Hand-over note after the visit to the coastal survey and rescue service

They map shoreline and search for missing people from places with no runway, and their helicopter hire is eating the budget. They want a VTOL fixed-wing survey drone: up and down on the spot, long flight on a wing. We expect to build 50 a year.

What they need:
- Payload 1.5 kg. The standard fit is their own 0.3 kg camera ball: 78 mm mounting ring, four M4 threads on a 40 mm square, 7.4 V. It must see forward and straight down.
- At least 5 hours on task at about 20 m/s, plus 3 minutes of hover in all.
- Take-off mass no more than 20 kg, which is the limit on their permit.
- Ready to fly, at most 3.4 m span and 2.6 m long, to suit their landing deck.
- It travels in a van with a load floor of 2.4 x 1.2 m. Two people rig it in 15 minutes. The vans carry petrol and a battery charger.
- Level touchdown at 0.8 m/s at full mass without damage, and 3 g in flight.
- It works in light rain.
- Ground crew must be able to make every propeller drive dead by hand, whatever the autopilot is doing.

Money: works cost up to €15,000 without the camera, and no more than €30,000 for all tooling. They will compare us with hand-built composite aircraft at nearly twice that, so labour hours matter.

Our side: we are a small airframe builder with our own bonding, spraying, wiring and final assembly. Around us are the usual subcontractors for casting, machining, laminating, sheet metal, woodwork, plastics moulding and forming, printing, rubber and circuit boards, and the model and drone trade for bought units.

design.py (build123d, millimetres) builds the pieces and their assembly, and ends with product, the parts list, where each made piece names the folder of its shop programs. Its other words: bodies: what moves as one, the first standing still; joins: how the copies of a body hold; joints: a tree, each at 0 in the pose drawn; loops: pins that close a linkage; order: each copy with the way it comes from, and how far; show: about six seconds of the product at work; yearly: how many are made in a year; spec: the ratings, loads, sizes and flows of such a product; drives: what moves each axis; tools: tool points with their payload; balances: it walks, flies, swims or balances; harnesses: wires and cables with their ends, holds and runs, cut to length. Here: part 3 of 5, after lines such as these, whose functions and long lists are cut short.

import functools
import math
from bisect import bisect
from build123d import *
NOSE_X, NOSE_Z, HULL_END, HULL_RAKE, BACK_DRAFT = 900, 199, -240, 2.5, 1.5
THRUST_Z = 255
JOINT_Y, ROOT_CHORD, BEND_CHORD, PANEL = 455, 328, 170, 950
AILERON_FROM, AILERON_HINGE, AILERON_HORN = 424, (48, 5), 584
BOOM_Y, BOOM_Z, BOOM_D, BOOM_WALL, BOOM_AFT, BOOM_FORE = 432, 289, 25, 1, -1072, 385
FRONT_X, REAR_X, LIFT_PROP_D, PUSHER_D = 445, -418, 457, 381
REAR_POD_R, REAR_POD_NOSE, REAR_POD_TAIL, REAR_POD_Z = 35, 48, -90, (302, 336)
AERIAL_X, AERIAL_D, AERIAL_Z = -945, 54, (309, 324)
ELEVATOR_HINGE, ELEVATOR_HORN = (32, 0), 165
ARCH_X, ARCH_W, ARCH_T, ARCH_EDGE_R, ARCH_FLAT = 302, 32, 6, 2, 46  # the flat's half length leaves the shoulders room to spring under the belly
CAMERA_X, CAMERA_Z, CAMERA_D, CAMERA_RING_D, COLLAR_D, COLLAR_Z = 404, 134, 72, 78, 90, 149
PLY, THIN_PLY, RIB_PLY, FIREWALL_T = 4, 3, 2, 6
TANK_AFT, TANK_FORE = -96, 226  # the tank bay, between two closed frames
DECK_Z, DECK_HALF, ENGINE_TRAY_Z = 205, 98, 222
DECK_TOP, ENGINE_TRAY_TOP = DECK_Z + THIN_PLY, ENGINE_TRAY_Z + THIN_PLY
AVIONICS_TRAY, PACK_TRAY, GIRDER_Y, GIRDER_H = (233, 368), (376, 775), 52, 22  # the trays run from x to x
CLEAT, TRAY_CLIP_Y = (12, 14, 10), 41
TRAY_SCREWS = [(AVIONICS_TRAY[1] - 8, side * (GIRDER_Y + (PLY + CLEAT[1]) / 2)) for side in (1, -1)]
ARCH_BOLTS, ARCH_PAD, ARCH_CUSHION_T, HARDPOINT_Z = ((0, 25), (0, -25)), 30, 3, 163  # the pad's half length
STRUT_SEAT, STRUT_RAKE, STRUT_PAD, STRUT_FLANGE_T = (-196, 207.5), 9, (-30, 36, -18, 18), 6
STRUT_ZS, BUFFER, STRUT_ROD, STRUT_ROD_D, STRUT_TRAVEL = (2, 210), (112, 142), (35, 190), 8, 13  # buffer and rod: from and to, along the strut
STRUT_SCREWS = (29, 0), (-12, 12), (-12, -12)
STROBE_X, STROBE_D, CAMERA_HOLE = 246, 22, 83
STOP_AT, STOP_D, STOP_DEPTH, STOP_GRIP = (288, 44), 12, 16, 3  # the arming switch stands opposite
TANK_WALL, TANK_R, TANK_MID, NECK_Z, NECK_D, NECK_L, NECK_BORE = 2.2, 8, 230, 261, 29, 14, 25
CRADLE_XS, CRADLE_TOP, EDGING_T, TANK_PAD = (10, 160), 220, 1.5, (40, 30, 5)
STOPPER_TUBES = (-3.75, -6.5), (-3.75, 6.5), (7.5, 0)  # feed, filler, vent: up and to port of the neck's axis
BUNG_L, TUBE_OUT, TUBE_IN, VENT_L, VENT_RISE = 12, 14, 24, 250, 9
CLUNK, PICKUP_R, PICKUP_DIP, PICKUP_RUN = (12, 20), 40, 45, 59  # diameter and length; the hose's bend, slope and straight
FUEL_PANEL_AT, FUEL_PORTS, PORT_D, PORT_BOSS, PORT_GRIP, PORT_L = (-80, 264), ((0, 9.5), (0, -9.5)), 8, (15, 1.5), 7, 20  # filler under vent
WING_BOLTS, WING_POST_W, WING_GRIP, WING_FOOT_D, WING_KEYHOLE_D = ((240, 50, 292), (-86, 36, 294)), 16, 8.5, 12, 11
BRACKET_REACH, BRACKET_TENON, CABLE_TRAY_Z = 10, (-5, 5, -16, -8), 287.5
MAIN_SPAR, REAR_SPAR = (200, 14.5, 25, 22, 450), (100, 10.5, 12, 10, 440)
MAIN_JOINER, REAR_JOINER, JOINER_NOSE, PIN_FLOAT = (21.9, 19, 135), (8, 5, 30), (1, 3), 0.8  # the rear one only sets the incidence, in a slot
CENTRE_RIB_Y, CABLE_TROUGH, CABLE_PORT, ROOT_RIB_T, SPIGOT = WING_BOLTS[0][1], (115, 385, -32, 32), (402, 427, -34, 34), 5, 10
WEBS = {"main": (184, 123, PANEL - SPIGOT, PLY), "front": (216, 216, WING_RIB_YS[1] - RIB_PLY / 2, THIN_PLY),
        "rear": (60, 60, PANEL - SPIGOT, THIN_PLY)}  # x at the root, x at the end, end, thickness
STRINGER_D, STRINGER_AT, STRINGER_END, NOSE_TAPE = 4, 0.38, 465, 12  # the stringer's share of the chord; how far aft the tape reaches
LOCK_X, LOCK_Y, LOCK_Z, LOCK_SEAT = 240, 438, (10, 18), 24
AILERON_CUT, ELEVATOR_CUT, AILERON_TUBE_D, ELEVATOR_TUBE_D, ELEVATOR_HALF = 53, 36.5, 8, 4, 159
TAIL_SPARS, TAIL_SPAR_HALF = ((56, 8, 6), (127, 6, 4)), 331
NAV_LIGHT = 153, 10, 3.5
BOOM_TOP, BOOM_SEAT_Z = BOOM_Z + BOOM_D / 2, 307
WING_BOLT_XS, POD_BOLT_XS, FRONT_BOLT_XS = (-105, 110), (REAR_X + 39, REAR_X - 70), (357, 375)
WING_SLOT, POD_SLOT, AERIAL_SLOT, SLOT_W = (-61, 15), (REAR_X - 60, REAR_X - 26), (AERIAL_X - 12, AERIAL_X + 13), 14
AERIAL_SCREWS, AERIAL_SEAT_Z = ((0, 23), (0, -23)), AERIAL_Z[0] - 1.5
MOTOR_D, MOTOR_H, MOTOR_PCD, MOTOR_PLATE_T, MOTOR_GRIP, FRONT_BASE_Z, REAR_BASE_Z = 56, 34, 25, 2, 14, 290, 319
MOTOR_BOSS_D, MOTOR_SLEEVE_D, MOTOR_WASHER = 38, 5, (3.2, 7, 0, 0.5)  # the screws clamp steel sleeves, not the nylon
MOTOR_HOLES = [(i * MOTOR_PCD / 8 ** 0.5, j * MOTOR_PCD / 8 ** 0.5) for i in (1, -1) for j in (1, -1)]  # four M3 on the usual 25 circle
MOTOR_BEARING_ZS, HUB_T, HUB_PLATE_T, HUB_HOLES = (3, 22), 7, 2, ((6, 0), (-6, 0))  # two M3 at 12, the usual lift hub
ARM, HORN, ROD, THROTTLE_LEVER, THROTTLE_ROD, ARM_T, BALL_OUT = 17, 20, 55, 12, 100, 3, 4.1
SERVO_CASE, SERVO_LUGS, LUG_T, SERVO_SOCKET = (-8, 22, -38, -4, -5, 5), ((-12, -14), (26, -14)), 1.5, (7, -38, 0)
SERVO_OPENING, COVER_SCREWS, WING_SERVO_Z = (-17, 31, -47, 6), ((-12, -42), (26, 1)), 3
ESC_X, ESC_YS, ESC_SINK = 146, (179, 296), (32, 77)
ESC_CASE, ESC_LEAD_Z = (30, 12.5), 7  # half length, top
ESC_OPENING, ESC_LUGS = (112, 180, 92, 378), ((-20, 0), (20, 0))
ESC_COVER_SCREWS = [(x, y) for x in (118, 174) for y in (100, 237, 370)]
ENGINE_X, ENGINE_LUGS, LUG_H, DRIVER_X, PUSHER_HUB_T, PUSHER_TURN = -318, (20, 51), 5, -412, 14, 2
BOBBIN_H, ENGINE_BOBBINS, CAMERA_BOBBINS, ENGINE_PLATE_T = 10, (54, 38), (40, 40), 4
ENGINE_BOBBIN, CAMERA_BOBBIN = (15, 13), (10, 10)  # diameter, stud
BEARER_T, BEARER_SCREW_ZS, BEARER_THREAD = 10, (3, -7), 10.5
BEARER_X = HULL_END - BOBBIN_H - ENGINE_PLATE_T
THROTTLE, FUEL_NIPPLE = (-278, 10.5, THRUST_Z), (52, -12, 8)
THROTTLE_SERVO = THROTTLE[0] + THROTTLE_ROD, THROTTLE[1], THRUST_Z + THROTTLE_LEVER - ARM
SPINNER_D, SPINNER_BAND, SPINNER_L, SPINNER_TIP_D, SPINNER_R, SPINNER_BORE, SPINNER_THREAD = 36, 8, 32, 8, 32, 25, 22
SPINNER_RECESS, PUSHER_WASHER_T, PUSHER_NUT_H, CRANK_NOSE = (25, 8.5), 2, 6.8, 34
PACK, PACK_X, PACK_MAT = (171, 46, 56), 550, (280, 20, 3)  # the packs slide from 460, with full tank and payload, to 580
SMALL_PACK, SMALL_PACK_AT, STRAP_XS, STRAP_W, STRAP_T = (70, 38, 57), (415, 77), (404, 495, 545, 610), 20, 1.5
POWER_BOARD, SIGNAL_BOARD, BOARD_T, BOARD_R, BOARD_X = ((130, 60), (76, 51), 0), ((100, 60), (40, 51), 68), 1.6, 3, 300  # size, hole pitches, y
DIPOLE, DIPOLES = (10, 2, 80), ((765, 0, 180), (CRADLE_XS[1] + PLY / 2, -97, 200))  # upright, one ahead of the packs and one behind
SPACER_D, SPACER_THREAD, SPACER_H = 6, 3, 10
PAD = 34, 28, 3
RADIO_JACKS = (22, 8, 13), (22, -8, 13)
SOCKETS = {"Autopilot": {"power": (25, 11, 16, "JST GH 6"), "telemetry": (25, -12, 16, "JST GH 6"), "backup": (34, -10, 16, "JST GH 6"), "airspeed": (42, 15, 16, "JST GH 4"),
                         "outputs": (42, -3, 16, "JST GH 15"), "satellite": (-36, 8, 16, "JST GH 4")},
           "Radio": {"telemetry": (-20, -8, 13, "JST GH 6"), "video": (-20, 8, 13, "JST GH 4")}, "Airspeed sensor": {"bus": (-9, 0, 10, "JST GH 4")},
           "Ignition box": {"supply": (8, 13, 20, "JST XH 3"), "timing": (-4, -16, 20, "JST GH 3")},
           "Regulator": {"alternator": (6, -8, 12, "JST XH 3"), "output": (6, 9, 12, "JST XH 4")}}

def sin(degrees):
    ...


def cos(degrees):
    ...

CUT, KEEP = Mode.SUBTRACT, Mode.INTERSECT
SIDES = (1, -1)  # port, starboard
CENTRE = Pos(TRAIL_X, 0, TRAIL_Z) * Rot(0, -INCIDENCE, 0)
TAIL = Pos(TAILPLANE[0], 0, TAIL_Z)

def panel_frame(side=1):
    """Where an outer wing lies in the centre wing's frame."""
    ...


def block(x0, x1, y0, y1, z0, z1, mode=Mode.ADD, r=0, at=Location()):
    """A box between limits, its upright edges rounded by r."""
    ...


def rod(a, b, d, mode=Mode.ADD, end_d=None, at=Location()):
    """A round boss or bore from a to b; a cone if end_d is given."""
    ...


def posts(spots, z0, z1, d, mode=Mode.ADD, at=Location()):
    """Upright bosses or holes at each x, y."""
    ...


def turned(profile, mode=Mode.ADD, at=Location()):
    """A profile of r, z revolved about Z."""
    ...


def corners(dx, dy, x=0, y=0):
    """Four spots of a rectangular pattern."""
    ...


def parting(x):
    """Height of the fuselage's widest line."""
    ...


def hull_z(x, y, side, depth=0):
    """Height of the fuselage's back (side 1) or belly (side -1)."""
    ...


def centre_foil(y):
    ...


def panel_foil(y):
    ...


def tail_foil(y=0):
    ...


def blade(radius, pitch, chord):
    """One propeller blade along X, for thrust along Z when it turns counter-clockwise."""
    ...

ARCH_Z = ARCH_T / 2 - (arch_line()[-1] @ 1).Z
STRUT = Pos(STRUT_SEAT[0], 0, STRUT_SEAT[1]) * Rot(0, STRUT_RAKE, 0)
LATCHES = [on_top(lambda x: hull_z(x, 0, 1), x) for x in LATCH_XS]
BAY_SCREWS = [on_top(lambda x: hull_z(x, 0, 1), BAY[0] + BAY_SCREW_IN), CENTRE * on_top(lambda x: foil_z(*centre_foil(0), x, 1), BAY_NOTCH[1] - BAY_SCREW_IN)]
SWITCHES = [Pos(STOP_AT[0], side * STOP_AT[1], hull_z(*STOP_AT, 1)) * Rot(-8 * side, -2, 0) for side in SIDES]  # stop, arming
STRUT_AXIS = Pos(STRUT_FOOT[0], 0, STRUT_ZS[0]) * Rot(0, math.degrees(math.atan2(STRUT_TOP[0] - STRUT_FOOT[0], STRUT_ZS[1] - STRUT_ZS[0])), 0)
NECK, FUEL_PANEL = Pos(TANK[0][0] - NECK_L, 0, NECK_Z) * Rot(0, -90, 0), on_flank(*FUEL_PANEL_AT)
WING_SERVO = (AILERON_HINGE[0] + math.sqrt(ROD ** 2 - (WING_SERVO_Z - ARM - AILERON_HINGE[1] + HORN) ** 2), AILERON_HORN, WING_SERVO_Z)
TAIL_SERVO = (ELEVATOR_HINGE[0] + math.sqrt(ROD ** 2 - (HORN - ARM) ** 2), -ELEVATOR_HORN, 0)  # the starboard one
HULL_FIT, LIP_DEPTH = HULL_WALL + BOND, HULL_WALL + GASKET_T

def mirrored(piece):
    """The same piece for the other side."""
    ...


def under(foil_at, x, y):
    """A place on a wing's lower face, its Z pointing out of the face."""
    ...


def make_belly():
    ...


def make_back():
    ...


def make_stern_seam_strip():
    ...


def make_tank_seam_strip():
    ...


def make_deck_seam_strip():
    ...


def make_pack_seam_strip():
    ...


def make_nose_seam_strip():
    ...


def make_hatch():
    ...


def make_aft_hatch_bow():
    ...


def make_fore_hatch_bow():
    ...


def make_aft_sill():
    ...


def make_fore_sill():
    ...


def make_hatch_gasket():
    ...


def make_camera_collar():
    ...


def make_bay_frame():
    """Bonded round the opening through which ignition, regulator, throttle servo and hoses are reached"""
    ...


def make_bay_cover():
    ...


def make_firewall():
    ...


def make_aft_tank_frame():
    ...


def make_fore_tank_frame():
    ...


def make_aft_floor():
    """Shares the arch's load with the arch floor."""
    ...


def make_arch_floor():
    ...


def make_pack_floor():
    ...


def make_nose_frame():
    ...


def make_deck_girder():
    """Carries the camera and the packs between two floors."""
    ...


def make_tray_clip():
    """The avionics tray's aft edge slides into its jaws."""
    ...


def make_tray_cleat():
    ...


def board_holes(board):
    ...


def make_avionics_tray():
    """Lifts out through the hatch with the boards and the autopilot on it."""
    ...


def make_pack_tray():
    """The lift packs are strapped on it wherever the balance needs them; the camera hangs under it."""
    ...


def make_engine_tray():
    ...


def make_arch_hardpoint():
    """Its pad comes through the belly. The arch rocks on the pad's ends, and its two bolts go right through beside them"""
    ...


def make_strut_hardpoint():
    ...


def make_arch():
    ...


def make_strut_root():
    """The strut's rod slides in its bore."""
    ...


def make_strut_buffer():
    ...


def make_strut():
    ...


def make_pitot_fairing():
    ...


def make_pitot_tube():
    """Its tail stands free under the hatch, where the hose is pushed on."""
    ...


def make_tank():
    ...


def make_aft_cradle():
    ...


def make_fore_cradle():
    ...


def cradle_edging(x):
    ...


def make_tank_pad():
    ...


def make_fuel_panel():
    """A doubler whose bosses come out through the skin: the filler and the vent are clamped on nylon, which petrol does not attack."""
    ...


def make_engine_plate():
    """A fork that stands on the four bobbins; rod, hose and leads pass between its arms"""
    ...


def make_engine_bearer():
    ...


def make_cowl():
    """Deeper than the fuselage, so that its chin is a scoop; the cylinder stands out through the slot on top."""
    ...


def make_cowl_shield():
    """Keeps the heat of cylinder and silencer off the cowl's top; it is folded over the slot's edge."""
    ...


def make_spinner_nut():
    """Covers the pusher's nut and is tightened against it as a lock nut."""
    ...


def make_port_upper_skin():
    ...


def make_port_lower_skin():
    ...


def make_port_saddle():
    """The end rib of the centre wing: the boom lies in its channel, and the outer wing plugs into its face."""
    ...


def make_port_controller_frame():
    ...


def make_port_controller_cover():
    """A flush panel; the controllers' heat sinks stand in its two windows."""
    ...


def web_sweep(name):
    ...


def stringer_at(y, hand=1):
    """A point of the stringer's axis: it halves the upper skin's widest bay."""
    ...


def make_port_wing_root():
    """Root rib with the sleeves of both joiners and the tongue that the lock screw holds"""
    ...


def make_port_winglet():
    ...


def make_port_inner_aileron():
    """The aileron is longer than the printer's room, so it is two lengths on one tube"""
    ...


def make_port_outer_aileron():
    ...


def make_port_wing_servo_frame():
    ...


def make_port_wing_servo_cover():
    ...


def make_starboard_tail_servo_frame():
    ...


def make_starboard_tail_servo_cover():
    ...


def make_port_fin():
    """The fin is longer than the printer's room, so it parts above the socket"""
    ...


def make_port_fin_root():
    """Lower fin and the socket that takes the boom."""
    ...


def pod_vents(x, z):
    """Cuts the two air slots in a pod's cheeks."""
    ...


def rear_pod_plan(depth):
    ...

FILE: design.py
def make_rear_pod():
    bottom, top = REAR_POD_Z
    screws, bolts = [(REAR_X + x, y) for x, y in MOTOR_HOLES], [(x, 0) for x in POD_BOLT_XS]
    seat, slope = REAR_BASE_Z - MOTOR_PLATE_T, Pos(REAR_X - 38, 0, top) * Rot(0, -12, 0)
    with BuildPart() as room:
        extrude(Pos(REAR_X, 0, bottom + 2) * rear_pod_plan(1.6), amount=top - bottom - 3.6, dir=(0, 0, 1))
        block(-80, 20, -50, 50, -1.6, 30, CUT, at=slope)
        posts([(REAR_X, 0)], bottom, seat, MOTOR_BOSS_D, CUT)
        posts(bolts, bottom, top, 11.5, CUT)
        block(REAR_X - 100, POD_BOLT_XS[1], -20, 20, bottom, top, CUT)
    with BuildPart() as foot:
        turned([(0, -108), (13.4, -108), (16.5, -85), (16.5, 50), (13.4, 61), (0, 61)], at=Pos(REAR_X, 0, BOOM_Z) * Rot(0, 90, 0))
        block(REAR_X - 120, REAR_X + 70, -20, 20, BOOM_Z + 3, bottom + 1.5, KEEP)
    with BuildPart() as pod:
        extrude(Pos(REAR_X, 0, bottom) * rear_pod_plan(0), amount=top - bottom, dir=(0, 0, 1))
        chamfer(pod.edges().filter_by(GeomType.BSPLINE), 1)
        block(-80, 20, -50, 50, 0, 30, CUT, at=slope)
        add(foot.part)
        add(room.part, mode=CUT)
        rod((REAR_X - 120, 0, BOOM_Z), (REAR_X + 70, 0, BOOM_Z), BOOM_D + 0.1, CUT)
        posts([(REAR_X, 0)], top - 5, top + 1, MOTOR_D + 4, CUT)
        posts([(REAR_X, 0)], bottom + 2, seat, 16, CUT)
        block(*POD_SLOT, -SLOT_W / 2, SLOT_W / 2, BOOM_Z, bottom + 3, CUT, r=5)
        posts(screws, BOOM_Z, seat, MOTOR_SLEEVE_D + 0.1, CUT)
        posts(screws, BOOM_Z, REAR_BASE_Z - MOTOR_GRIP, MOTOR_WASHER[1] + 0.6, CUT)
        posts(bolts, BOOM_Z, BOOM_TOP + 0.7, 7.6, CUT)
        posts(bolts, BOOM_Z, BOOM_SEAT_Z, 4.5, CUT)
        posts(bolts, BOOM_SEAT_Z, top, 8.4, CUT)
        pod_vents(REAR_X, 315)
    return pod.part


def make_motor_plate():
    """Spreads the motor's heat and load over the pod's seat"""
    with BuildPart() as plate:
        with BuildSketch():
            Circle(26)
            Circle(6, mode=CUT)
            with Locations(*MOTOR_HOLES):
                Circle(1.7, mode=CUT)
            with PolarLocations(20.5, 8):
                Circle(2.5, mode=CUT)
        extrude(amount=MOTOR_PLATE_T)
    return plate.part


def make_hub_plate():
    with BuildPart() as plate:
        with BuildSketch():
            Circle(11)
            with Locations(*HUB_HOLES):
                Circle(1.7, mode=CUT)
        extrude(amount=HUB_PLATE_T)
    return plate.part


def make_aerial_cup():
    r, (rim, _) = AERIAL_D / 2, AERIAL_Z
    with BuildPart() as cup:
        turned([(0, BOOM_Z + 3), (19, BOOM_Z + 3), (21, rim - 6), (r, rim - 2), (r, rim), (r - 1.6, rim), (r - 1.6, rim + 3), (r - 3, rim + 3), (r - 3, rim), (0, rim)])
        rod((-40, 0, BOOM_Z), (40, 0, BOOM_Z), BOOM_D + 0.2, CUT)
        x0, x1 = (x - AERIAL_X for x in AERIAL_SLOT)
        block(x0 + 0.1, x1 - 0.1, 0.1 - SLOT_W / 2, SLOT_W / 2 - 0.1, BOOM_TOP - 3.5, rim, r=4.9)  # keys the compass to the boom, and lines the slot
        block(x0 + 1.3, x1 - 1.3, 1.3 - SLOT_W / 2, SLOT_W / 2 - 1.3, BOOM_Z, rim, CUT, r=3.7)
        block(-2.8, 2.8, -r, r, rim, rim + 4, CUT)
        posts(AERIAL_SCREWS, BOOM_Z, AERIAL_SEAT_Z, 4.8, CUT)
        posts(AERIAL_SCREWS, BOOM_Z, rim, 2.4, CUT)
    return cup.part


def make_aerial_cap():
    rim, top = AERIAL_Z
    r = AERIAL_D / 2 - 1.3
    with BuildPart() as room:
        turned([(0, rim), (r, rim), (r, top - 4.5), (r - 3, top - 1.5), (0, top - 1.5)])
        for x, y in AERIAL_SCREWS:
            block(x - 2.4, x + 2.4, y - math.copysign(2.4, y), 2 * y, rim, top, CUT, r=2)
    with BuildPart() as cap:
        posts([(0, 0)], rim, top, AERIAL_D)
        fillet(cap.edges().sort_by(Axis.Z)[-1], 5)
        add(room.part, mode=CUT)
        posts(AERIAL_SCREWS, rim, rim + 7, 1.7, CUT)
    return cap.part


# ---- Boards and their fixings
def bare_board(size, pitches, _):
    with BuildPart() as board:
        with BuildSketch():
            RectangleRounded(*size, BOARD_R)
            with GridLocations(*pitches, 2, 2):
                Circle(1.6, mode=CUT)
        extrude(amount=BOARD_T)
    return board.part


def make_power_board():
    return bare_board(*POWER_BOARD)


def make_signal_board():
    return bare_board(*SIGNAL_BOARD)


def make_board_spacer():
    with BuildPart() as spacer:
        posts([(0, 0)], 0, SPACER_H, SPACER_D)
        posts([(0, 0)], 0, SPACER_H, SPACER_THREAD, CUT)  # tapped through, so that a board comes off from above
    return spacer.part


def make_damping_pad():
    with BuildPart() as pad:
        with BuildSketch():
            RectangleRounded(*PAD[:2], 3)
        extrude(amount=PAD[2])
    return pad.part


# ---- The other side
def make_starboard_upper_skin():
    return mirrored(make_port_upper_skin())


def make_starboard_lower_skin():
    return mirrored(make_port_lower_skin())


def make_starboard_saddle():
    return mirrored(make_port_saddle())


def make_starboard_controller_frame():
    return mirrored(make_port_controller_frame())


def make_starboard_controller_cover():
    return mirrored(make_port_controller_cover())


def make_starboard_wing_root():
    return mirrored(make_port_wing_root())


def make_starboard_winglet():
    return mirrored(make_port_winglet())


def make_starboard_inner_aileron():
    return mirrored(make_port_inner_aileron())


def make_starboard_outer_aileron():
    return mirrored(make_port_outer_aileron())


def make_starboard_wing_servo_frame():
    return mirrored(make_port_wing_servo_frame())


def make_starboard_wing_servo_cover():
    return mirrored(make_port_wing_servo_cover())


def make_starboard_fin():
    return mirrored(make_port_fin())


def make_starboard_fin_root():
    return mirrored(make_port_fin_root())


def make_port_tail_servo_frame():
    return mirrored(make_starboard_tail_servo_frame())


def make_port_tail_servo_cover():
    return mirrored(make_starboard_tail_servo_cover())


# ---- Bought units
def make_lift_stator():
    """Base, bearing tube and twelve-tooth stack; the leads leave toward -X."""
    with BuildPart() as stator:
        turned([(5, 0), (23, 0), (25, 2), (25, 7), (9, 7), (9, 11), (13, 11), (13, 25), (9, 25), (9, 27), (6.5, 27), (6.5, 22), (5, 22), (5, 8), (6.5, 8), (6.5, 3), (5, 3)])
        with BuildSketch(Plane.XY.offset(11)):
            with PolarLocations(17.5, 12):
                Rectangle(10, 3)
            with PolarLocations(22.8, 12):
                Rectangle(1.4, 9)
        extrude(amount=14)
        posts(MOTOR_HOLES, 0, 7, 3, CUT)
        posts([(19 * cos(a), 19 * sin(a)) for a in range(-135, 136, 45)], 0, 7, 7, CUT)
    return stator.part


def make_lift_winding():
    with BuildPart() as winding:
        turned([(13.5, 8), (16, 8), (16, 10), (13.5, 10)])
        for k in range(12):
            block(14, 21.8, -3.5, 3.5, 9, 27, r=1, at=Rot(0, 0, 30 * k))
            block(13, 23, -1.5, 1.5, 11, 25, CUT, at=Rot(0, 0, 30 * k))
    return winding.part


def make_lift_bearing():
    """686ZZ, 6 x 13 x 5."""
    with BuildPart() as bearing:
        turned([(3.02, 0), (4, 0), (4, 0.3), (5.5, 0.3), (5.5, 0), (6.5, 0), (6.5, 5), (5.5, 5), (5.5, 4.7), (4, 4.7), (4, 5), (3.02, 5)])
    return bearing.part


def make_lift_bell():
    """Vented bell with fourteen magnets, the shaft and its retainer."""
    r = MOTOR_D / 2
    with BuildPart() as bell:
        turned([(0, 1), (4, 1), (4, 2.95), (3, 2.95), (3, 27.05), (4, 27.05), (4, 28), (11, 28), (12, 31), (r - 4, 31), (r - 1.6, 28.5), (r - 1.6, 8), (r, 8),
                (r, MOTOR_H - 4), (r - 4, MOTOR_H), (2, MOTOR_H), (2, MOTOR_H + 3.5), (1.5, MOTOR_H + 4), (0, MOTOR_H + 4)])
        with BuildSketch(Plane.XY.offset(11)):
            with PolarLocations(25.6, 14):
                Rectangle(2.2, 8.5)
        extrude(amount=14)
        posts([(18 * cos(a), 18 * sin(a)) for a in range(0, 360, 45)], 29, MOTOR_H, 10, CUT)
        posts(HUB_HOLES, 28, MOTOR_H, 3, CUT)
    return bell.part


@functools.cache
def make_ccw_propeller():
    """18 x 6.1 inch, two blades."""
    with BuildPart() as propeller:
        posts([(0, 0)], -HUB_T / 2, HUB_T / 2, 27)
        for k in range(2):
            add(Rot(0, 0, 180 * k) * blade(LIFT_PROP_D / 2, 155, 42))
        posts([(0, 0)], -5, 5, 4.1, CUT)
        posts(HUB_HOLES, -5, 5, 3.2, CUT)
    return propeller.part


def make_cw_propeller():
    return mirrored(make_ccw_propeller())


def make_pusher_propeller():
    """15 x 8 inch, three blades, left-handed: the engine turns the way that tightens the nut."""
    with BuildPart() as propeller:
        posts([(0, 0)], -PUSHER_HUB_T / 2, PUSHER_HUB_T / 2, SPINNER_D)
        for k in range(3):
            add(Rot(0, 0, 120 * k) * blade(PUSHER_D / 2, 203, 32).mirror(Plane.XZ))
        posts([(0, 0)], -10, 10, 8.1, CUT)
    return propeller.part


def make_engine():
    """20 cc four-stroke single; the origin is on the crankshaft under the cylinder."""
    barrel = THROTTLE[0] - ENGINE_X
    with BuildPart() as engine:
        turned([(0, 26), (17, 26), (20, 22), (20, -20), (14, -30), (12, -68), (14, -70), (14, -80), (0, -80)], at=Rot(0, 90, 0))
        turned([(0, -56), (19, -56), (19, -60), (17.5, -60), (17.5, -78), (0, -78)], at=Rot(0, 90, 0))  # alternator stator
        block(-17, 17, -30, 30, 0, LUG_H, r=3)
        fins = [p for z in range(34, 90, 4) for p in ((15, z), (21, z), (21, z + 1.5), (15, z + 1.5))]
        turned([(0, 10), (15, 10), *fins, (15, 90), (20, 90), (19, 96), (0, 96)])
        block(-36, -18, -12, 12, 8, 27, r=4)  # cam box
        for side in SIDES:
            rod((-29, side * 7, 25), (-26, side * 10, 98), 5)  # pushrod tubes
            block(-31, 8, side * 4, side * 16, 95, 107, r=5)  # rocker covers
        block(24, barrel + 12, -8.5, 8.5, -9, 12, r=3)  # carburettor
        rod((barrel + 10, 0, 0), (barrel + 20, 0, 0), 11, end_d=15)
        block(barrel - 4, barrel + 2, -15, -7, 5, 11)
        rod((barrel, *FUEL_NIPPLE[1:]), FUEL_NIPPLE, 4)
        for d, points in ((9, ((31, 0, 8), (31, -1, 55), (26, -2, 78), (10, -3, 86))), (8, ((6, -9, 86), (22, -22, 85), (31, -30, 76), (32, -31, 62)))):
            path = Edge.make_spline([Vector(p) for p in points])  # intake and exhaust pipes
            add(Solid.sweep(Face(Wire.make_circle(d / 2, Plane(path @ 0, z_dir=path % 0))), path))
        turned([(0, 68), (6, 68), (9, 65), (9, 51), (6, 48), (0, 48)], at=Pos(32, -31, 0))  # silencer
        rod((32, -31, 56), (22, -44, 56), 6)
        rod((8, 6, 88), (30, 12, 98), 10)  # plug and its cap
        rod((30, 12, 104), (30, 12, 86), 11)
        posts(corners(*ENGINE_LUGS), -1, LUG_H + 1, 4.3, CUT)
        rod((-81, 0, 0), (-20, 0, 0), 12.1, CUT)
        rod((-20.1, 0, 0), (12, 0, 0), 33, CUT)
        rod((barrel, -6, 0), (barrel, 9, 0), 9.1, CUT)
    return engine.part


def make_crankshaft():
    """Web, journal, drive hub with the alternator's magnet cup, and M8 nose; z = 0 is the hub's face."""
    with BuildPart() as crankshaft:
        turned([(0, CRANK_NOSE), (3.3, CRANK_NOSE), (4, CRANK_NOSE - 0.7), (4, 0), (16, 0), (16, -10), (20.5, -13), (20.5, -33), (18, -33), (18, -13.8),
                (6, -13.8), (6, -74), (15, -74), (15, -82), (0, -82)])
        posts([(10, 0)], -82, -97, 7)
    return crankshaft.part


def lever(length):
    """Adds an arm that hangs from the Y axis, tapped M2 for a ball link."""
    rod((0, -ARM_T / 2, 0), (0, ARM_T / 2, 0), 7)
    block(-2.5, 2.5, -ARM_T / 2, ARM_T / 2, -length, 0)
    rod((0, -ARM_T / 2, -length), (0, ARM_T / 2, -length), 5)
    rod((0, -ARM_T / 2, -length), (0, ARM_T / 2, -length), 2, CUT)


def make_throttle_barrel():
    with BuildPart() as barrel:
        lever(THROTTLE_LEVER)
        rod((0, -ARM_T / 2, 0), (0, -16.4, 0), 9)
    return barrel.part


def make_servo_case():
    with BuildPart() as case:
        block(*SERVO_CASE)
        chamfer(case.edges().filter_by(Axis.Y), 1)
        block(-15, 29, -17, -11, -LUG_T / 2, LUG_T / 2, r=2)
        posts(SERVO_LUGS, -2, 2, 2.4, CUT)
        rod((0, -3, 0), (0, -12, 0), 5.1, CUT)
        block(-4.1, 4.1, 0, 4.7, -2.75, 2.75, CUT, at=Pos(*SERVO_SOCKET))  # JST PA socket
    return case.part


def make_servo_arm():
    with BuildPart() as arm:
        lever(ARM)
        rod((0, 0, 0), (0, -11.9, 0), 5)
    return arm.part


def pushrod(length):
    with BuildPart() as link:
        rod((4, 0, 0), (length - 4, 0, 0), 2.5)
        for x, way in ((0, 1), (length, -1)):
            rod((x, -1.4, 0), (x, 1.4, 0), 7)
            rod((x + way * 2.8, 0, 0), (x + way * 15, 0, 0), 2.6, end_d=4.4)
            with Locations((x, 0, 0)):
                Sphere(2.46, rotation=(90, 0, 0), mode=CUT)
    return link.part


def make_pushrod():
    return pushrod(ROD)


def make_throttle_rod():
    return pushrod(THROTTLE_ROD)


def make_link_ball():
    with BuildPart() as ball:
        Sphere(2.4)
        block(-3, 3, -3, 3, -1.8, 1.8, KEEP)
        posts([(0, 0)], ARM_T / 2 - BALL_OUT, 2, 3.3)
        posts([(0, 0)], -3, 3, 2.1, CUT)
    return ball.part


def make_motor_controller():
    half, reach = ESC_SINK[0] / 2, ESC_SINK[1] / 2
    with BuildPart() as controller:
        block(-half, half, -reach, reach, 0, LUG_T)
        block(-23, 23, -3, 3, 0, LUG_T, r=2)
        block(-half, half, -ESC_CASE[0], ESC_CASE[0], LUG_T, ESC_CASE[1], r=2)
        block(-9.6, 9.6, ESC_CASE[0] - 8.2, ESC_CASE[0], ESC_LEAD_Z - 4.1, ESC_LEAD_Z + 4.1, CUT)  # MR60 socket
        block(-5.9, 9.9, -ESC_CASE[0], 8.2 - ESC_CASE[0], ESC_LEAD_Z - 4.2, ESC_LEAD_Z + 4.2, CUT)  # XT60 socket
        for x, way in ((-1.6, -1), (5.6, -1), (-5.8, 1), (0, 1), (5.8, 1)):
            rod((x, way * (ESC_CASE[0] - 9), ESC_LEAD_Z), (x, way * (ESC_CASE[0] - 0.5), ESC_LEAD_Z), 3.5)
        block(-12.1, -7.9, -ESC_CASE[0], 3.2 - ESC_CASE[0], ESC_LEAD_Z - 2.2, ESC_LEAD_Z + 2.2, CUT)  # JST GH socket
        with BuildSketch():
            with GridLocations(3.85, 1, 9, 1):
                Rectangle(1.2, ESC_SINK[1])
        extrude(amount=-6.5)
        posts(ESC_LUGS, -1, 3, 2.4, CUT)
    return controller.part


CAMERA_TOP = DECK_Z - BOBBIN_H - CAMERA_Z


def make_camera_base():
    """Holds the pan motor and slip ring; the origin of the camera's parts is the ball's centre."""
    with BuildPart() as base:
        posts([(0, 0)], COLLAR_Z - CAMERA_Z - 1, CAMERA_TOP, CAMERA_RING_D)
        posts([(0, 0)], 0, 43, CAMERA_D + 1, CUT)
        posts(corners(*CAMERA_BOBBINS), CAMERA_TOP - 12, CAMERA_TOP, 4, CUT)
        posts([(0, 0)], 43, 55, 30.1, CUT)
    return base.part


def make_camera_yoke():
    r = CAMERA_D / 2
    with BuildPart() as yoke:
        with BuildSketch(Plane.XZ):
            with BuildLine():
                Polyline((r, 0), (r, 42.5), (15, 42.5), (15, 54.9), (0, 54.9), (0, -r))
                RadiusArc((0, -r), (r, 0), -r)
            make_face()
        revolve(axis=Axis.Z)
        block(-40, 40, -24, 24, -40, 20, CUT)
        rod((0, -24, 0), (0, 24, 0), CAMERA_D + 2, CUT)
        rod((0, -30, 0), (0, 30, 0), 16.1, CUT)
        for turn in (side * a for side in SIDES for a in range(54, 127, 18)):  # flutes
            rod((r + 0.3, 0, -8), (r + 0.3, 0, 12), 2.4, CUT, at=Rot(0, 0, turn))
    return yoke.part


CAMERA_WINDOWS = (31, -9, 0), (31, 9, 0)  # daylight and thermal


def make_camera_ball():
    with BuildPart() as ball:
        Sphere(CAMERA_D / 2, rotation=(90, 0, 0))
        block(-40, 32.5, -23.5, 23.5, -40, 40, KEEP)
        rod((0, -29.9, 0), (0, 29.9, 0), 16)
        for x, y, z in CAMERA_WINDOWS:
            rod((x - 1.5, y, z), (x + 5, y, z), 14, CUT)
    return ball.part


def make_camera_window():
    with BuildPart() as glass:
        rod((-1.5, 0, 0), (0, 0, 0), 14)
    return glass.part


def case(length, width, height, r=2, unit=None):
    """Adds an equipment case that stands on z = 0, with that unit's sockets sunk in its top."""
    block(-length / 2, length / 2, -width / 2, width / 2, 0, height, r=r)
    for x, y, z, kind in SOCKETS.get(unit, {}).values():
        pitch, across, depth = (2.5, 6, 5.2) if "XH" in kind else (1.25, 4.5, 3.2)
        half = pitch * (int(kind.split()[-1]) + 1) / 2 + 0.2
        block(x - across / 2, x + across / 2, y - half, y + half, z - depth, z, CUT)


def make_lift_pack():
    with BuildPart() as pack:
        case(*PACK, 4)
    return pack.part


def make_avionics_pack():
    with BuildPart() as pack:
        case(*SMALL_PACK, 4)
    return pack.part


def strap(width, height):
    with BuildPart() as band:
        block(-STRAP_W / 2, STRAP_W / 2, -width / 2 - STRAP_T, width / 2 + STRAP_T, -THIN_PLY - STRAP_T, height + STRAP_T)
        fillet(band.edges().filter_by(Axis.X), STRAP_T)
        block(-STRAP_W, STRAP_W, -width / 2, width / 2, -THIN_PLY, height, CUT)
    return band.part


def make_long_strap():
    return strap(2 * PACK[1], PACK[2] + PACK_MAT[2])


def make_pack_mat():
    with BuildPart() as mat:
        case(*PACK_MAT)
    return mat.part


def make_short_strap():
    return strap(*SMALL_PACK[1:])


def make_autopilot():
    with BuildPart() as autopilot:
        case(94, 44, 16, 4, "Autopilot")
        block(-19, 19, -19, 19, 16, 34, r=3)
    return autopilot.part


def make_radio():
    with BuildPart() as radio:
        case(56, 32, 13, 2, "Radio")
        for x, y, z in RADIO_JACKS:
            posts([(x, y)], z - 1, z, 4.5, CUT)
    return radio.part


def make_dipole():
    with BuildPart() as aerial:
        case(*DIPOLE, 0)
    return aerial.part


def make_airspeed_sensor():
    with BuildPart() as sensor:
        case(30, 22, 10, 2, "Airspeed sensor")
        rod((14, 0, 5), (21, 0, 5), 3.5)
    return sensor.part


def make_ignition_box():
    with BuildPart() as ignition:
        case(36, 56, 20, 3, "Ignition box")
        rod((-8, 14, 16), (-18, 14, 24), 8)
    return ignition.part


def make_regulator():
    with BuildPart() as regulator:
        case(28, 36, 12, 2, "Regulator")
    return regulator.part


def make_satellite_receiver():
    with BuildPart() as receiver:
        posts([(0, 0)], 0, 6, 40)
        block(-12.5, 12.5, -12.5, 12.5, 6, 10, r=2)
        block(-6.25, -1.75, -3.3, 3.3, 0, 3.2, CUT)  # JST GH socket
    return receiver.part


def lamp(d, length, dome):
    with BuildPart() as light:
        posts([(0, 0)], 0, length, d)
        fillet(light.edges().sort_by(Axis.Z)[-1], dome)
    return light.part


def make_navigation_light():
    return lamp(6, 16, 2.8)


def make_strobe():
    return lamp(STROBE_D, 10, 3)


def make_switch():
    r = STOP_D / 2
    with BuildPart() as switch:
        turned([(0, -STOP_DEPTH), (r, -STOP_DEPTH), (r, 0.05), (r + 1, 0.05), (r + 1, 0.8), (r - 1, 1.5), (r - 1.6, 1.5), (r - 1.6, 2.6), (0, 3)])
    return switch.part


def barb(tip):
    """r, z of a spigot for 3 mm hose, from its root to its bore."""
    return [(2, tip - 10), (2, tip - 4), (1.7, tip - 4), (1.7, tip - 3), (2, tip - 3), (1.5, tip), (1.1, tip)]


BULKHEAD = (7, -1.5), (7, 0), (PORT_D / 2, 0), (PORT_D / 2, PORT_L - 10), *barb(PORT_L)  # flange, thread and barb


def make_fuel_fitting():
    """The vent's outlet; its spout drips clear of the skin."""
    with BuildPart() as fitting:
        turned([(1.1, -9), (2, -9), (2, -1.5), *BULKHEAD])
    return fitting.part


def make_filler_valve():
    """Shut until the fuel pump's probe is pushed in."""
    with BuildPart() as valve:
        turned([(2, -1.5), *BULKHEAD, (1.1, 6), (0, 6), (0, 3), (2, 3)])
    return valve.part


def make_tank_bung():
    with BuildPart() as bung:
        posts([(0, 0)], -BUNG_L, 0, NECK_BORE + 0.1)
        posts([(0, 0), *STOPPER_TUBES], -BUNG_L, 0, 4, CUT)
    return bung.part


def make_bung_clamp():
    """Two plates and the screw that swells the bung between them."""
    with BuildPart() as clamp:
        turned([(0, -BUNG_L - 1.5), (11.5, -BUNG_L - 1.5), (11.5, -BUNG_L), (2, -BUNG_L), (2, 0), (NECK_D / 2, 0), (NECK_D / 2, 1.5), (3.3, 1.5), (3.3, 4), (0, 4)])
        posts(STOPPER_TUBES, -BUNG_L - 2, 2, 4.1, CUT)
        block(-0.5, 0.5, -4, 4, 2.8, 4, CUT)
    return clamp.part


def make_bung_tube():
    with BuildPart() as tube:
        turned([(1.1, -TUBE_IN), (2, -TUBE_IN), *barb(TUBE_OUT)])
    return tube.part


def make_vent_tube():
    """Ends under the tank's roof at the front, so that it is dry in a climb."""
    with BuildPart() as tube:
        with BuildLine() as line:
            FilletPolyline((0, 0, 0), (0, 0, -TUBE_IN), (VENT_RISE, 0, -VENT_L), radius=100)
        with BuildSketch():
            Circle(2)
            Circle(1.6, mode=CUT)
        sweep(path=line.wire())
        turned([(1.1, 0), (2, 0), *barb(TUBE_OUT)])
    return tube.part


def make_fuel_pickup():
    """A weighted felt filter on a limp hose: it follows the fuel."""
    d, length = CLUNK
    knee = Pos(PICKUP_R * sin(PICKUP_DIP), 0, PICKUP_R * (cos(PICKUP_DIP) - 1)) * Rot(0, 90 + PICKUP_DIP, 0)
    with BuildPart() as pickup:
        with BuildSketch(Plane.YZ):
            Circle(2.5)
            Circle(1.5, mode=CUT)
        revolve(axis=Axis((0, 0, -PICKUP_R), (0, 1, 0)), revolution_arc=PICKUP_DIP)
        turned([(1.5, -8), (2.8, -8), (2.8, 0), (1.5, 0)], at=Rot(0, 90, 0))  # stretched over the 4 tube
        turned([(1.5, 0), (2.5, 0), (2.5, PICKUP_RUN), (d / 2, PICKUP_RUN), (d / 2, PICKUP_RUN + length), (1.5, PICKUP_RUN + length)], at=knee)
    return pickup.part


def make_hose_clip():
    with BuildPart() as clip:
        turned([(2, -9.5), (3.3, -9.5), (3.3, -4.5), (2, -4.5)])
        block(3, 5, -1.2, 1.2, -9.5, -4.5)
    return clip.part

def bobbin(d, stud):
    r = d / 2
    with BuildPart() as mount:
        turned([(2, 0), (r, 0), (r, BOBBIN_H), (2, BOBBIN_H), (2, BOBBIN_H + stud), (0, BOBBIN_H + stud), (0, 5.5), (2, 5.5)])
    return mount.part


def make_engine_bobbin():
    return bobbin(*ENGINE_BOBBIN)


def make_camera_bobbin():
    return bobbin(*CAMERA_BOBBIN)


def make_rivet_nut():
    """As set in the boom's wall."""
    with BuildPart() as nut:
        turned([(2, 0.5), (3.5, 0.5), (3.5, 0), (3, 0), (3, -6.5), (2, -6.5)])
    return nut.part


def slot_edging(x0, x1):
    """Lines a cable slot of the boom."""
    with BuildPart() as edging:
        block(x0, x1, -SLOT_W / 2, SLOT_W / 2, 0, BOOM_D, r=5)
        block(x0 + 0.8, x1 - 0.8, 0.8 - SLOT_W / 2, SLOT_W / 2 - 0.8, 0, BOOM_D, CUT, r=4.2)
        rod((x0 - 1, 0, 0), (x1 + 1, 0, 0), BOOM_D, KEEP)
        rod((x0 - 1, 0, 0), (x1 + 1, 0, 0), BOOM_D - 3.6, CUT)
    return edging.part


def carbon_tube(d, bore, length, nose=None):
    """nose: how much is sanded off each end's radius, and over what length."""
    (less, run), half = nose or (0, 0), length / 2
    ends = [(d / 2 - less, half), (d / 2, half - run)] if nose else [(d / 2, half)]
    with BuildPart() as tube:
        turned([(bore / 2, half), *ends, *((r, -z) for r, z in ends[::-1]), (bore / 2, -half)], at=Rot(90, 0, 0))
    return tube.part


# ---- Standard parts
def socket_screw(d, length, head, key):
    """head: its outline of r, z from the bearing face up."""
    with BuildPart() as screw:
        turned([(0, -length), (0.38 * d, -length), (d / 2, 0.12 * d - length), (d / 2, 0), *head, (0, head[-1][1])])
        with BuildSketch(Plane.XY.offset(head[-1][1])):
            RegularPolygon(key / 2, 6, major_radius=False)
        extrude(amount=-0.55 * head[-1][1], mode=CUT)
    return screw.part


def button_screw(d, length):
    """ISO 7380."""
    return socket_screw(d, length, [(0.95 * d, 0), (0.95 * d, 0.08 * d), (0.86 * d, 0.22 * d), (0.66 * d, 0.42 * d), (0.42 * d, 0.55 * d)], (d + 1) / 2)


def cap_screw(d, length):
    """ISO 4762."""
    r, key = {2: (1.9, 1.5), 3: (2.75, 2.5), 4: (3.5, 3), 5: (4.25, 4)}[d]
    return socket_screw(d, length, [(r, 0), (r, 0.9 * d), (r - 0.08 * d, d)], key)


def make_tapping_screw():
    with BuildPart() as screw:
        turned([(0, -6.5), (0.2, -6.5), (1.1, -4.7), (1.1, 0), (2.1, 0), (2.1, 1.1), (1.4, 1.8), (0, 1.8)])
        for turn in (0, 90):
            block(-1.1, 1.1, -0.25, 0.25, 0.9, 2, CUT, at=Rot(0, 0, turn))
    return screw.part


def make_cover_screw():
    with BuildPart() as screw:
        turned([(0, -6), (0.1, -6), (1, -3.6), (1, -1), (2, 0), (0, 0)])
        for turn in (0, 90):
            block(-0.9, 0.9, -0.2, 0.2, -0.8, 1, CUT, at=Rot(0, 0, turn))
    return screw.part


def lock_nut(d):
    """ISO 10511."""
    flats, hexagon, height = {3: (5.5, 2.4, 4), 4: (7, 3.2, 5), 5: (8, 4.7, 6.2)}[d]
    with BuildPart() as nut:
        with BuildSketch():
            RegularPolygon(flats / 2, 6, major_radius=False)
        extrude(amount=hexagon)
        rod((0, 0, hexagon), (0, 0, height), 0.94 * flats, end_d=0.8 * flats)
        posts([(0, 0)], 0, height, d, CUT)
    return nut.part


def plain_nut(d, flats, height):
    with BuildPart() as nut:
        with BuildSketch():
            RegularPolygon(flats / 2, 6, major_radius=False)
            Circle(d / 2, mode=CUT)
        extrude(amount=height)
    return nut.part


def ring(bore, d, z0, z1):
    """A washer or a heat-set insert."""
    with BuildPart() as part:
        turned([(bore / 2, z0), (d / 2, z0), (d / 2, z1), (bore / 2, z1)])
    return part.part


# ---- Where the copies stand. Of a pair, the port copy is the first
FLIP, AFTWARD, FORWARD = Rot(180, 0, 0), Rot(0, -90, 0), Rot(0, 90, 0)
WINGS = [CENTRE * panel_frame(side) for side in SIDES]
BOOMS = [Pos(0, side * BOOM_Y, 0) for side in SIDES]
MOTORS = [b * Pos(FRONT_X, 0, FRONT_BASE_Z) * FLIP for b in BOOMS] + [b * Pos(REAR_X, 0, REAR_BASE_Z) for b in BOOMS]
BELLS = [m * Rot(0, 0, 90) for m in MOTORS]
MOTOR_SEATS = [m * Pos(x, y, -MOTOR_GRIP) * FLIP for m in MOTORS for x, y in MOTOR_HOLES]
HUBS = [Pos((m * Pos(0, 0, MOTOR_H + HUB_T / 2)).position) * Rot(0, 0, 90) for m in MOTORS]
CONTROLLERS = [CENTRE * Pos(ESC_X, side * y, 0) * Rot(0, 0, 90 - 90 * side) for y in ESC_YS for side in SIDES]  # in the order of the motors
CAMERA, ENGINE, CRANK = Pos(CAMERA_X, 0, CAMERA_Z), Pos(ENGINE_X, 0, THRUST_Z), Pos(DRIVER_X, 0, THRUST_Z) * AFTWARD
BOBBINS = ([Pos(HULL_END - BOBBIN_H, y, z) * FORWARD for y, z in corners(*ENGINE_BOBBINS, 0, THRUST_Z)]
           + [Pos(x, y, DECK_Z) * FLIP for x, y in corners(*CAMERA_BOBBINS, CAMERA_X)])
BOBBIN_SEATS = [b * Pos(0, 0, BOBBIN_H + FIREWALL_T) for b in BOBBINS[:4]]
BOARD_POSTS = [Pos(x, y, DECK_TOP) for board in (POWER_BOARD, SIGNAL_BOARD) for x, y in board_holes(board)]
PARTINGS = [Pos(0, 0, parting(0)) * Rot(0, HULL_RAKE, 0) * Rot(90 - 90 * side, 0, 0) for side in SIDES]
WING_SEATS = [Pos(x, side * y, z) for x, y, z in WING_BOLTS for side in SIDES]
ARCH_SEATS = [Pos(ARCH_X + x, y, HARDPOINT_Z) for x, y in ARCH_BOLTS]
PACK_Z = DECK_TOP + PACK_MAT[2]
BOOM_BOLTS = [b * Pos(x, 0, 0) for b in BOOMS for x in (*WING_BOLT_XS, *POD_BOLT_XS)]
STROBE = Pos(STROBE_X, 0, round(hull_z(STROBE_X, 0, -1)) + 6) * FLIP
NAV_LIGHTS = [w * Pos(NAV_LIGHT[0], side * (PANEL + NAV_LIGHT[1]), NAV_LIGHT[2]) * FORWARD for w, side in zip(WINGS, SIDES)]


def outward(side):
    """Turns Z toward that side."""
    return Rot(-90 * side, 0, 0)


FRONT_BOLTS = [b * Pos(x, 0, BOOM_Z) * outward(1) for b in BOOMS for x in FRONT_BOLT_XS]
FITTINGS = [FUEL_PANEL * Pos(x, y, PORT_BOSS[1]) * FLIP for x, y in FUEL_PORTS]  # filler valve, vent outlet
BUNG_TUBES = [NECK * Pos(x, y, 0) for x, y in STOPPER_TUBES]
BARBS = [*(t * Pos(0, 0, TUBE_OUT) for t in BUNG_TUBES), *(f * Pos(0, 0, PORT_L) for f in FITTINGS), ENGINE * Pos(*FUEL_NIPPLE) * FORWARD * Rot(0, 0, 180)]  # their tips


class Linkage:
    """A servo, its rod and what it moves, in one frame. way: the side of the arm on which the rod lies."""

    def __init__(self, name, frame, pivot, servo, way, lever=-HORN, arm=-ARM):
        self.name, self.frame, self.way = name, frame, way
        self.pivot, self.servo = frame * Pos(*pivot), frame * Pos(*servo)
        self.case = self.servo * Rot(90 - 90 * way, 0, 0)
        self.arm = self.servo * Rot(0, 180 * (arm > 0), 90 - 90 * way)
        ends = Vector(pivot) + Vector(0, way * BALL_OUT, lever), Vector(servo) + Vector(0, way * BALL_OUT, arm)
        self.balls = [frame * Pos(end) * outward(way) for end in ends]
        self.rod = frame * Pos(ends[0]) * Rot(0, -math.degrees(math.atan2(ends[1].Z - ends[0].Z, ends[1].X - ends[0].X)), 0)
        self.screws = [self.servo * Pos(x, way * y, 0) * Rot(180 * (arm < 0), 0, 0) * Pos(0, 0, LUG_T / 2) for x, y in SERVO_LUGS]
        self.cover_spots = [(servo[0] + x, servo[1] + way * y) for x, y in COVER_SCREWS]


HANDS = "port", "starboard"
LINKAGES = [*(Linkage(f"{hand} aileron", wing, (AILERON_HINGE[0], side * AILERON_HORN, AILERON_HINGE[1]), (WING_SERVO[0], side * AILERON_HORN, WING_SERVO_Z), side)
              for hand, wing, side in zip(HANDS, WINGS, SIDES)),
            *(Linkage(f"{hand} elevator", TAIL, (ELEVATOR_HINGE[0], side * ELEVATOR_HORN, 0), (TAIL_SERVO[0], side * ELEVATOR_HORN, 0), -side)
              for hand, side in zip(HANDS, SIDES)),
            Linkage("throttle", Location(), THROTTLE, THROTTLE_SERVO, 1, THROTTLE_LEVER, ARM)]
COVER_SCREW_PLACES = ([k.frame * under(foil, x, y) for k, foil in zip(LINKAGES, (panel_foil, panel_foil, tail_foil, tail_foil)) for x, y in k.cover_spots]
                      + [CENTRE * under(centre_foil, x, side * y) for side in SIDES for x, y in ESC_COVER_SCREWS] + BAY_SCREWS)
CLEATS = [Pos(x, y, DECK_Z) for x, y in TRAY_SCREWS]
AILERON_TUBE = AILERON_FROM - 6, PANEL + 5
STRINGERS = [[stringer_at(y, side) for y in (ROOT_RIB_T + 1, STRINGER_END)] for side in SIDES]
TUBES = {"Main spar": (*MAIN_SPAR[2:4], 2 * MAIN_SPAR[4]), "Rear spar": (*REAR_SPAR[2:4], 2 * REAR_SPAR[4]),  # outside, bore, length
         "Main joiner": (*MAIN_JOINER[:2], 2 * MAIN_JOINER[2]), "Rear joiner": (*REAR_JOINER[:2], 2 * REAR_JOINER[2]),
         "Stringer": (STRINGER_D, 3, STRINGER_END - ROOT_RIB_T), "Strut rod": (STRUT_ROD_D, 4, STRUT_ROD[1] - STRUT_ROD[0]),
         "Tail spar": (*TAIL_SPARS[0][1:], 2 * TAIL_SPAR_HALF), "Tail nose spar": (*TAIL_SPARS[1][1:], 2 * TAIL_SPAR_HALF),
         "Aileron tube": (AILERON_TUBE_D, 6, AILERON_TUBE[1] - AILERON_TUBE[0]), "Elevator tube": (ELEVATOR_TUBE_D, 2.5, 2 * ELEVATOR_HORN - 1)}

if __name__ == "__main__":
    def copies(piece, places):
        return [place * piece for place in places]

    def web_places(name):
        return [w * Pos(WEBS[name][0], 0, 0) * Rot(0, 0, 90 - side * (90 - web_sweep(name))) for w, side in zip(WINGS, SIDES)]

    def rib_places(y):
        return [CENTRE * Pos(0, side * y, 0) for side in SIDES]

    def panel_places(y):
        return [w * Pos(0, side * y, 0) for w, side in zip(WINGS, SIDES)]

    tubes = {name: carbon_tube(*sizes, JOINER_NOSE if "joiner" in name else None) for name, sizes in TUBES.items()}
    assembly = Compound(children=[
        Location() * make_belly(),  # Belly-1
        Location() * make_back(),  # Back-1
        Location() * make_hatch(),  # Hatch-1
        *copies(make_stern_seam_strip(), PARTINGS),  # Stern seam strip
        *copies(make_tank_seam_strip(), PARTINGS),  # Tank seam strip
        *copies(make_deck_seam_strip(), PARTINGS),  # Deck seam strip
        *copies(make_pack_seam_strip(), PARTINGS),  # Pack seam strip
        *copies(make_nose_seam_strip(), PARTINGS),  # Nose seam strip
        Location() * make_aft_hatch_bow(),  # Aft hatch bow-1
        Location() * make_fore_hatch_bow(),  # Fore hatch bow-1
        Location() * make_aft_sill(),  # Aft sill-1
        Location() * make_fore_sill(),  # Fore sill-1
        Location() * make_hatch_gasket(),  # Hatch gasket-1
        *copies(cap_screw(4, 10), [latch * Pos(0, 0, 0.8) for latch in LATCHES]),  # Hatch screw
        *copies(ring(4.3, 9, 0, 0.8), LATCHES),  # Hatch washer
        *copies(ring(4, 8, 0.05 - LIP_DEPTH, -HULL_FIT), LATCHES),  # Screw retainer
        Location() * make_camera_collar(),  # Camera collar-1
        Location() * make_bay_frame(),  # Bay frame-1
        Location() * make_bay_cover(),  # Bay cover-1
        Location() * make_firewall(),  # Firewall-1
        Location() * make_aft_tank_frame(),  # Aft tank frame-1
        Location() * make_fore_tank_frame(),  # Fore tank frame-1
        Location() * make_arch_floor(),  # Arch floor-1
        Location() * make_pack_floor(),  # Pack floor-1
        Location() * make_nose_frame(),  # Nose frame-1
        Location() * make_aft_floor(),  # Aft floor-1
        *copies(make_deck_girder(), [Pos(0, side * GIRDER_Y, 0) for side in SIDES]),  # Deck girder
        *copies(make_tray_clip(), [Pos(TANK_FORE + PLY, side * TRAY_CLIP_Y, DECK_Z) for side in SIDES]),  # Tray clip
        Location() * make_avionics_tray(),  # Avionics tray-1
        *copies(make_tray_cleat(), CLEATS),  # Tray cleat
        *copies(button_screw(4, 8), [c * Pos(0, 0, THIN_PLY) for c in CLEATS]),  # Tray screw
        Location() * make_pack_tray(),  # Pack tray-1
        Location() * make_engine_tray(),  # Engine tray-1
        Location() * make_arch_hardpoint(),  # Arch hardpoint-1
        Location() * make_strut_hardpoint(),  # Strut hardpoint-1
        Pos(ARCH_X, 0, ARCH_Z) * make_arch(),  # Arch-1
        Location() * make_strut(),  # Strut-1
        Location() * make_strut_root(),  # Strut root-1
        STRUT_AXIS * make_strut_buffer(),  # Strut buffer-1
        STRUT_AXIS * Pos(0, 0, sum(STRUT_ROD) / 2) * Rot(90, 0, 0) * tubes["Strut rod"],  # Strut rod-1
        *copies(button_screw(5, 30), [Pos(ARCH_X + x, y, ARCH_Z - ARCH_T / 2) * FLIP for x, y in ARCH_BOLTS]),  # Arch screw
        *copies(ring(5.3, 15, 0, ARCH_CUSHION_T), ARCH_SEATS),  # Arch cushion
        *copies(ring(5.3, 15, 0, 1.2), [seat * Pos(0, 0, ARCH_CUSHION_T) for seat in ARCH_SEATS]),  # Arch washer
        *copies(lock_nut(5), [seat * Pos(0, 0, ARCH_CUSHION_T + 1.2) for seat in ARCH_SEATS]),  # Arch nut
        *copies(ring(4, 5, -6, 0), [*(STRUT * Pos(x, y, 0) * FLIP for x, y in STRUT_SCREWS), *(latch * Pos(0, 0, -LIP_DEPTH) for latch in LATCHES),
                                    *(CENTRE * Pos(LOCK_X, side * LOCK_Y, LOCK_Z[1]) for side in SIDES), *CLEATS]),  # Insert
        *copies(button_screw(4, 12), [STRUT * Pos(x, y, -STRUT_FLANGE_T) * FLIP for x, y in STRUT_SCREWS]),  # Strut screw
        Location() * make_pitot_fairing(),  # Pitot fairing-1
        Location() * make_pitot_tube(),  # Pitot tube-1
        STROBE * make_strobe(),  # Strobe-1
        SWITCHES[0] * make_switch(),  # Stop switch-1
        SWITCHES[1] * make_switch(),  # Arming switch-1
        *copies(ring(STOP_D, 15, -STOP_GRIP, 1.5 - STOP_GRIP), SWITCHES),  # Panel washer
        *copies(plain_nut(STOP_D, 14, 2), [s * Pos(0, 0, -STOP_GRIP) * FLIP for s in SWITCHES]),  # Panel nut

        Location() * make_tank(),  # Tank-1
        Location() * make_aft_cradle(),  # Aft cradle-1
        Location() * make_fore_cradle(),  # Fore cradle-1
        Location() * cradle_edging(CRADLE_XS[0]),  # Aft cradle edging-1
        Location() * cradle_edging(CRADLE_XS[1]),  # Fore cradle edging-1
        *copies(make_tank_pad(), [*(Pos(x, 0, CABLE_TRAY_Z) * FLIP for x in CRADLE_XS), Pos(TANK_FORE, 0, TANK_MID) * AFTWARD]),  # Tank pad
        NECK * make_tank_bung(),  # Tank bung-1
        NECK * make_bung_clamp(),  # Bung clamp-1
        *copies(make_bung_tube(), BUNG_TUBES[:2]),  # Bung tube
        BUNG_TUBES[2] * make_vent_tube(),  # Vent tube-1
        *copies(make_fuel_pickup(), [Pos((t * Pos(0, 0, -TUBE_IN)).position) for t in BUNG_TUBES[:2]]),  # Fuel pickup
        Location() * make_fuel_panel(),  # Fuel panel-1
        FITTINGS[0] * make_filler_valve(),  # Filler valve-1
        FITTINGS[1] * make_fuel_fitting(),  # Fuel fitting-1
        *copies(plain_nut(PORT_D, 11, 2.5), [f * Pos(0, 0, PORT_GRIP) for f in FITTINGS]),  # Fitting nut
        *copies(make_hose_clip(), BARBS),  # Hose clip
        *copies(make_engine_bobbin(), BOBBINS[:4]),  # Engine bobbin
        *copies(make_camera_bobbin(), BOBBINS[4:]),  # Camera bobbin
        *copies(ring(4.3, 9, 0, 0.8), BOBBIN_SEATS),  # Bobbin washer
        *copies(lock_nut(4), [seat * Pos(0, 0, 0.8) for seat in BOBBIN_SEATS]),  # Bobbin nut
        *copies(button_screw(4, 8), [b * Pos(0, 0, -ENGINE_PLATE_T if k < 4 else -THIN_PLY) * FLIP for k, b in enumerate(BOBBINS)]),  # Bobbin screw
        Pos(BEARER_X, 0, THRUST_Z) * make_engine_plate(),  # Engine plate-1
        *copies(make_engine_bearer(), [Pos(BEARER_X, side * ENGINE_LUGS[1] / 2, THRUST_Z) for side in SIDES]),  # Engine bearer
        *copies(cap_screw(4, 12), [*(Pos(BEARER_X + ENGINE_PLATE_T, side * ENGINE_LUGS[1] / 2, THRUST_Z + z) * FORWARD for side in SIDES for z in BEARER_SCREW_ZS),
                                   *(ENGINE * Pos(x, y, LUG_H) for x, y in corners(*ENGINE_LUGS))]),  # Engine screw
        ENGINE * make_engine(),  # Engine-1
        CRANK * make_crankshaft(),  # Crankshaft-1
        Pos(*THROTTLE) * Rot(0, 180, 0) * make_throttle_barrel(),  # Throttle barrel-1
        CRANK * Pos(0, 0, PUSHER_HUB_T / 2) * Rot(0, 0, 180 - PUSHER_TURN) * make_pusher_propeller(),  # Pusher propeller-1
        CRANK * Pos(0, 0, PUSHER_HUB_T) * ring(8.4, 24, 0, PUSHER_WASHER_T),  # Pusher washer-1
        CRANK * Pos(0, 0, PUSHER_HUB_T + PUSHER_WASHER_T) * plain_nut(8, 13, PUSHER_NUT_H),  # Pusher nut-1
        CRANK * Pos(0, 0, PUSHER_HUB_T + PUSHER_WASHER_T + PUSHER_NUT_H - SPINNER_RECESS[1]) * make_spinner_nut(),  # Spinner nut-1
        Location() * make_cowl(),  # Cowl-1
        Location() * make_cowl_shield(),  # Cowl shield-1
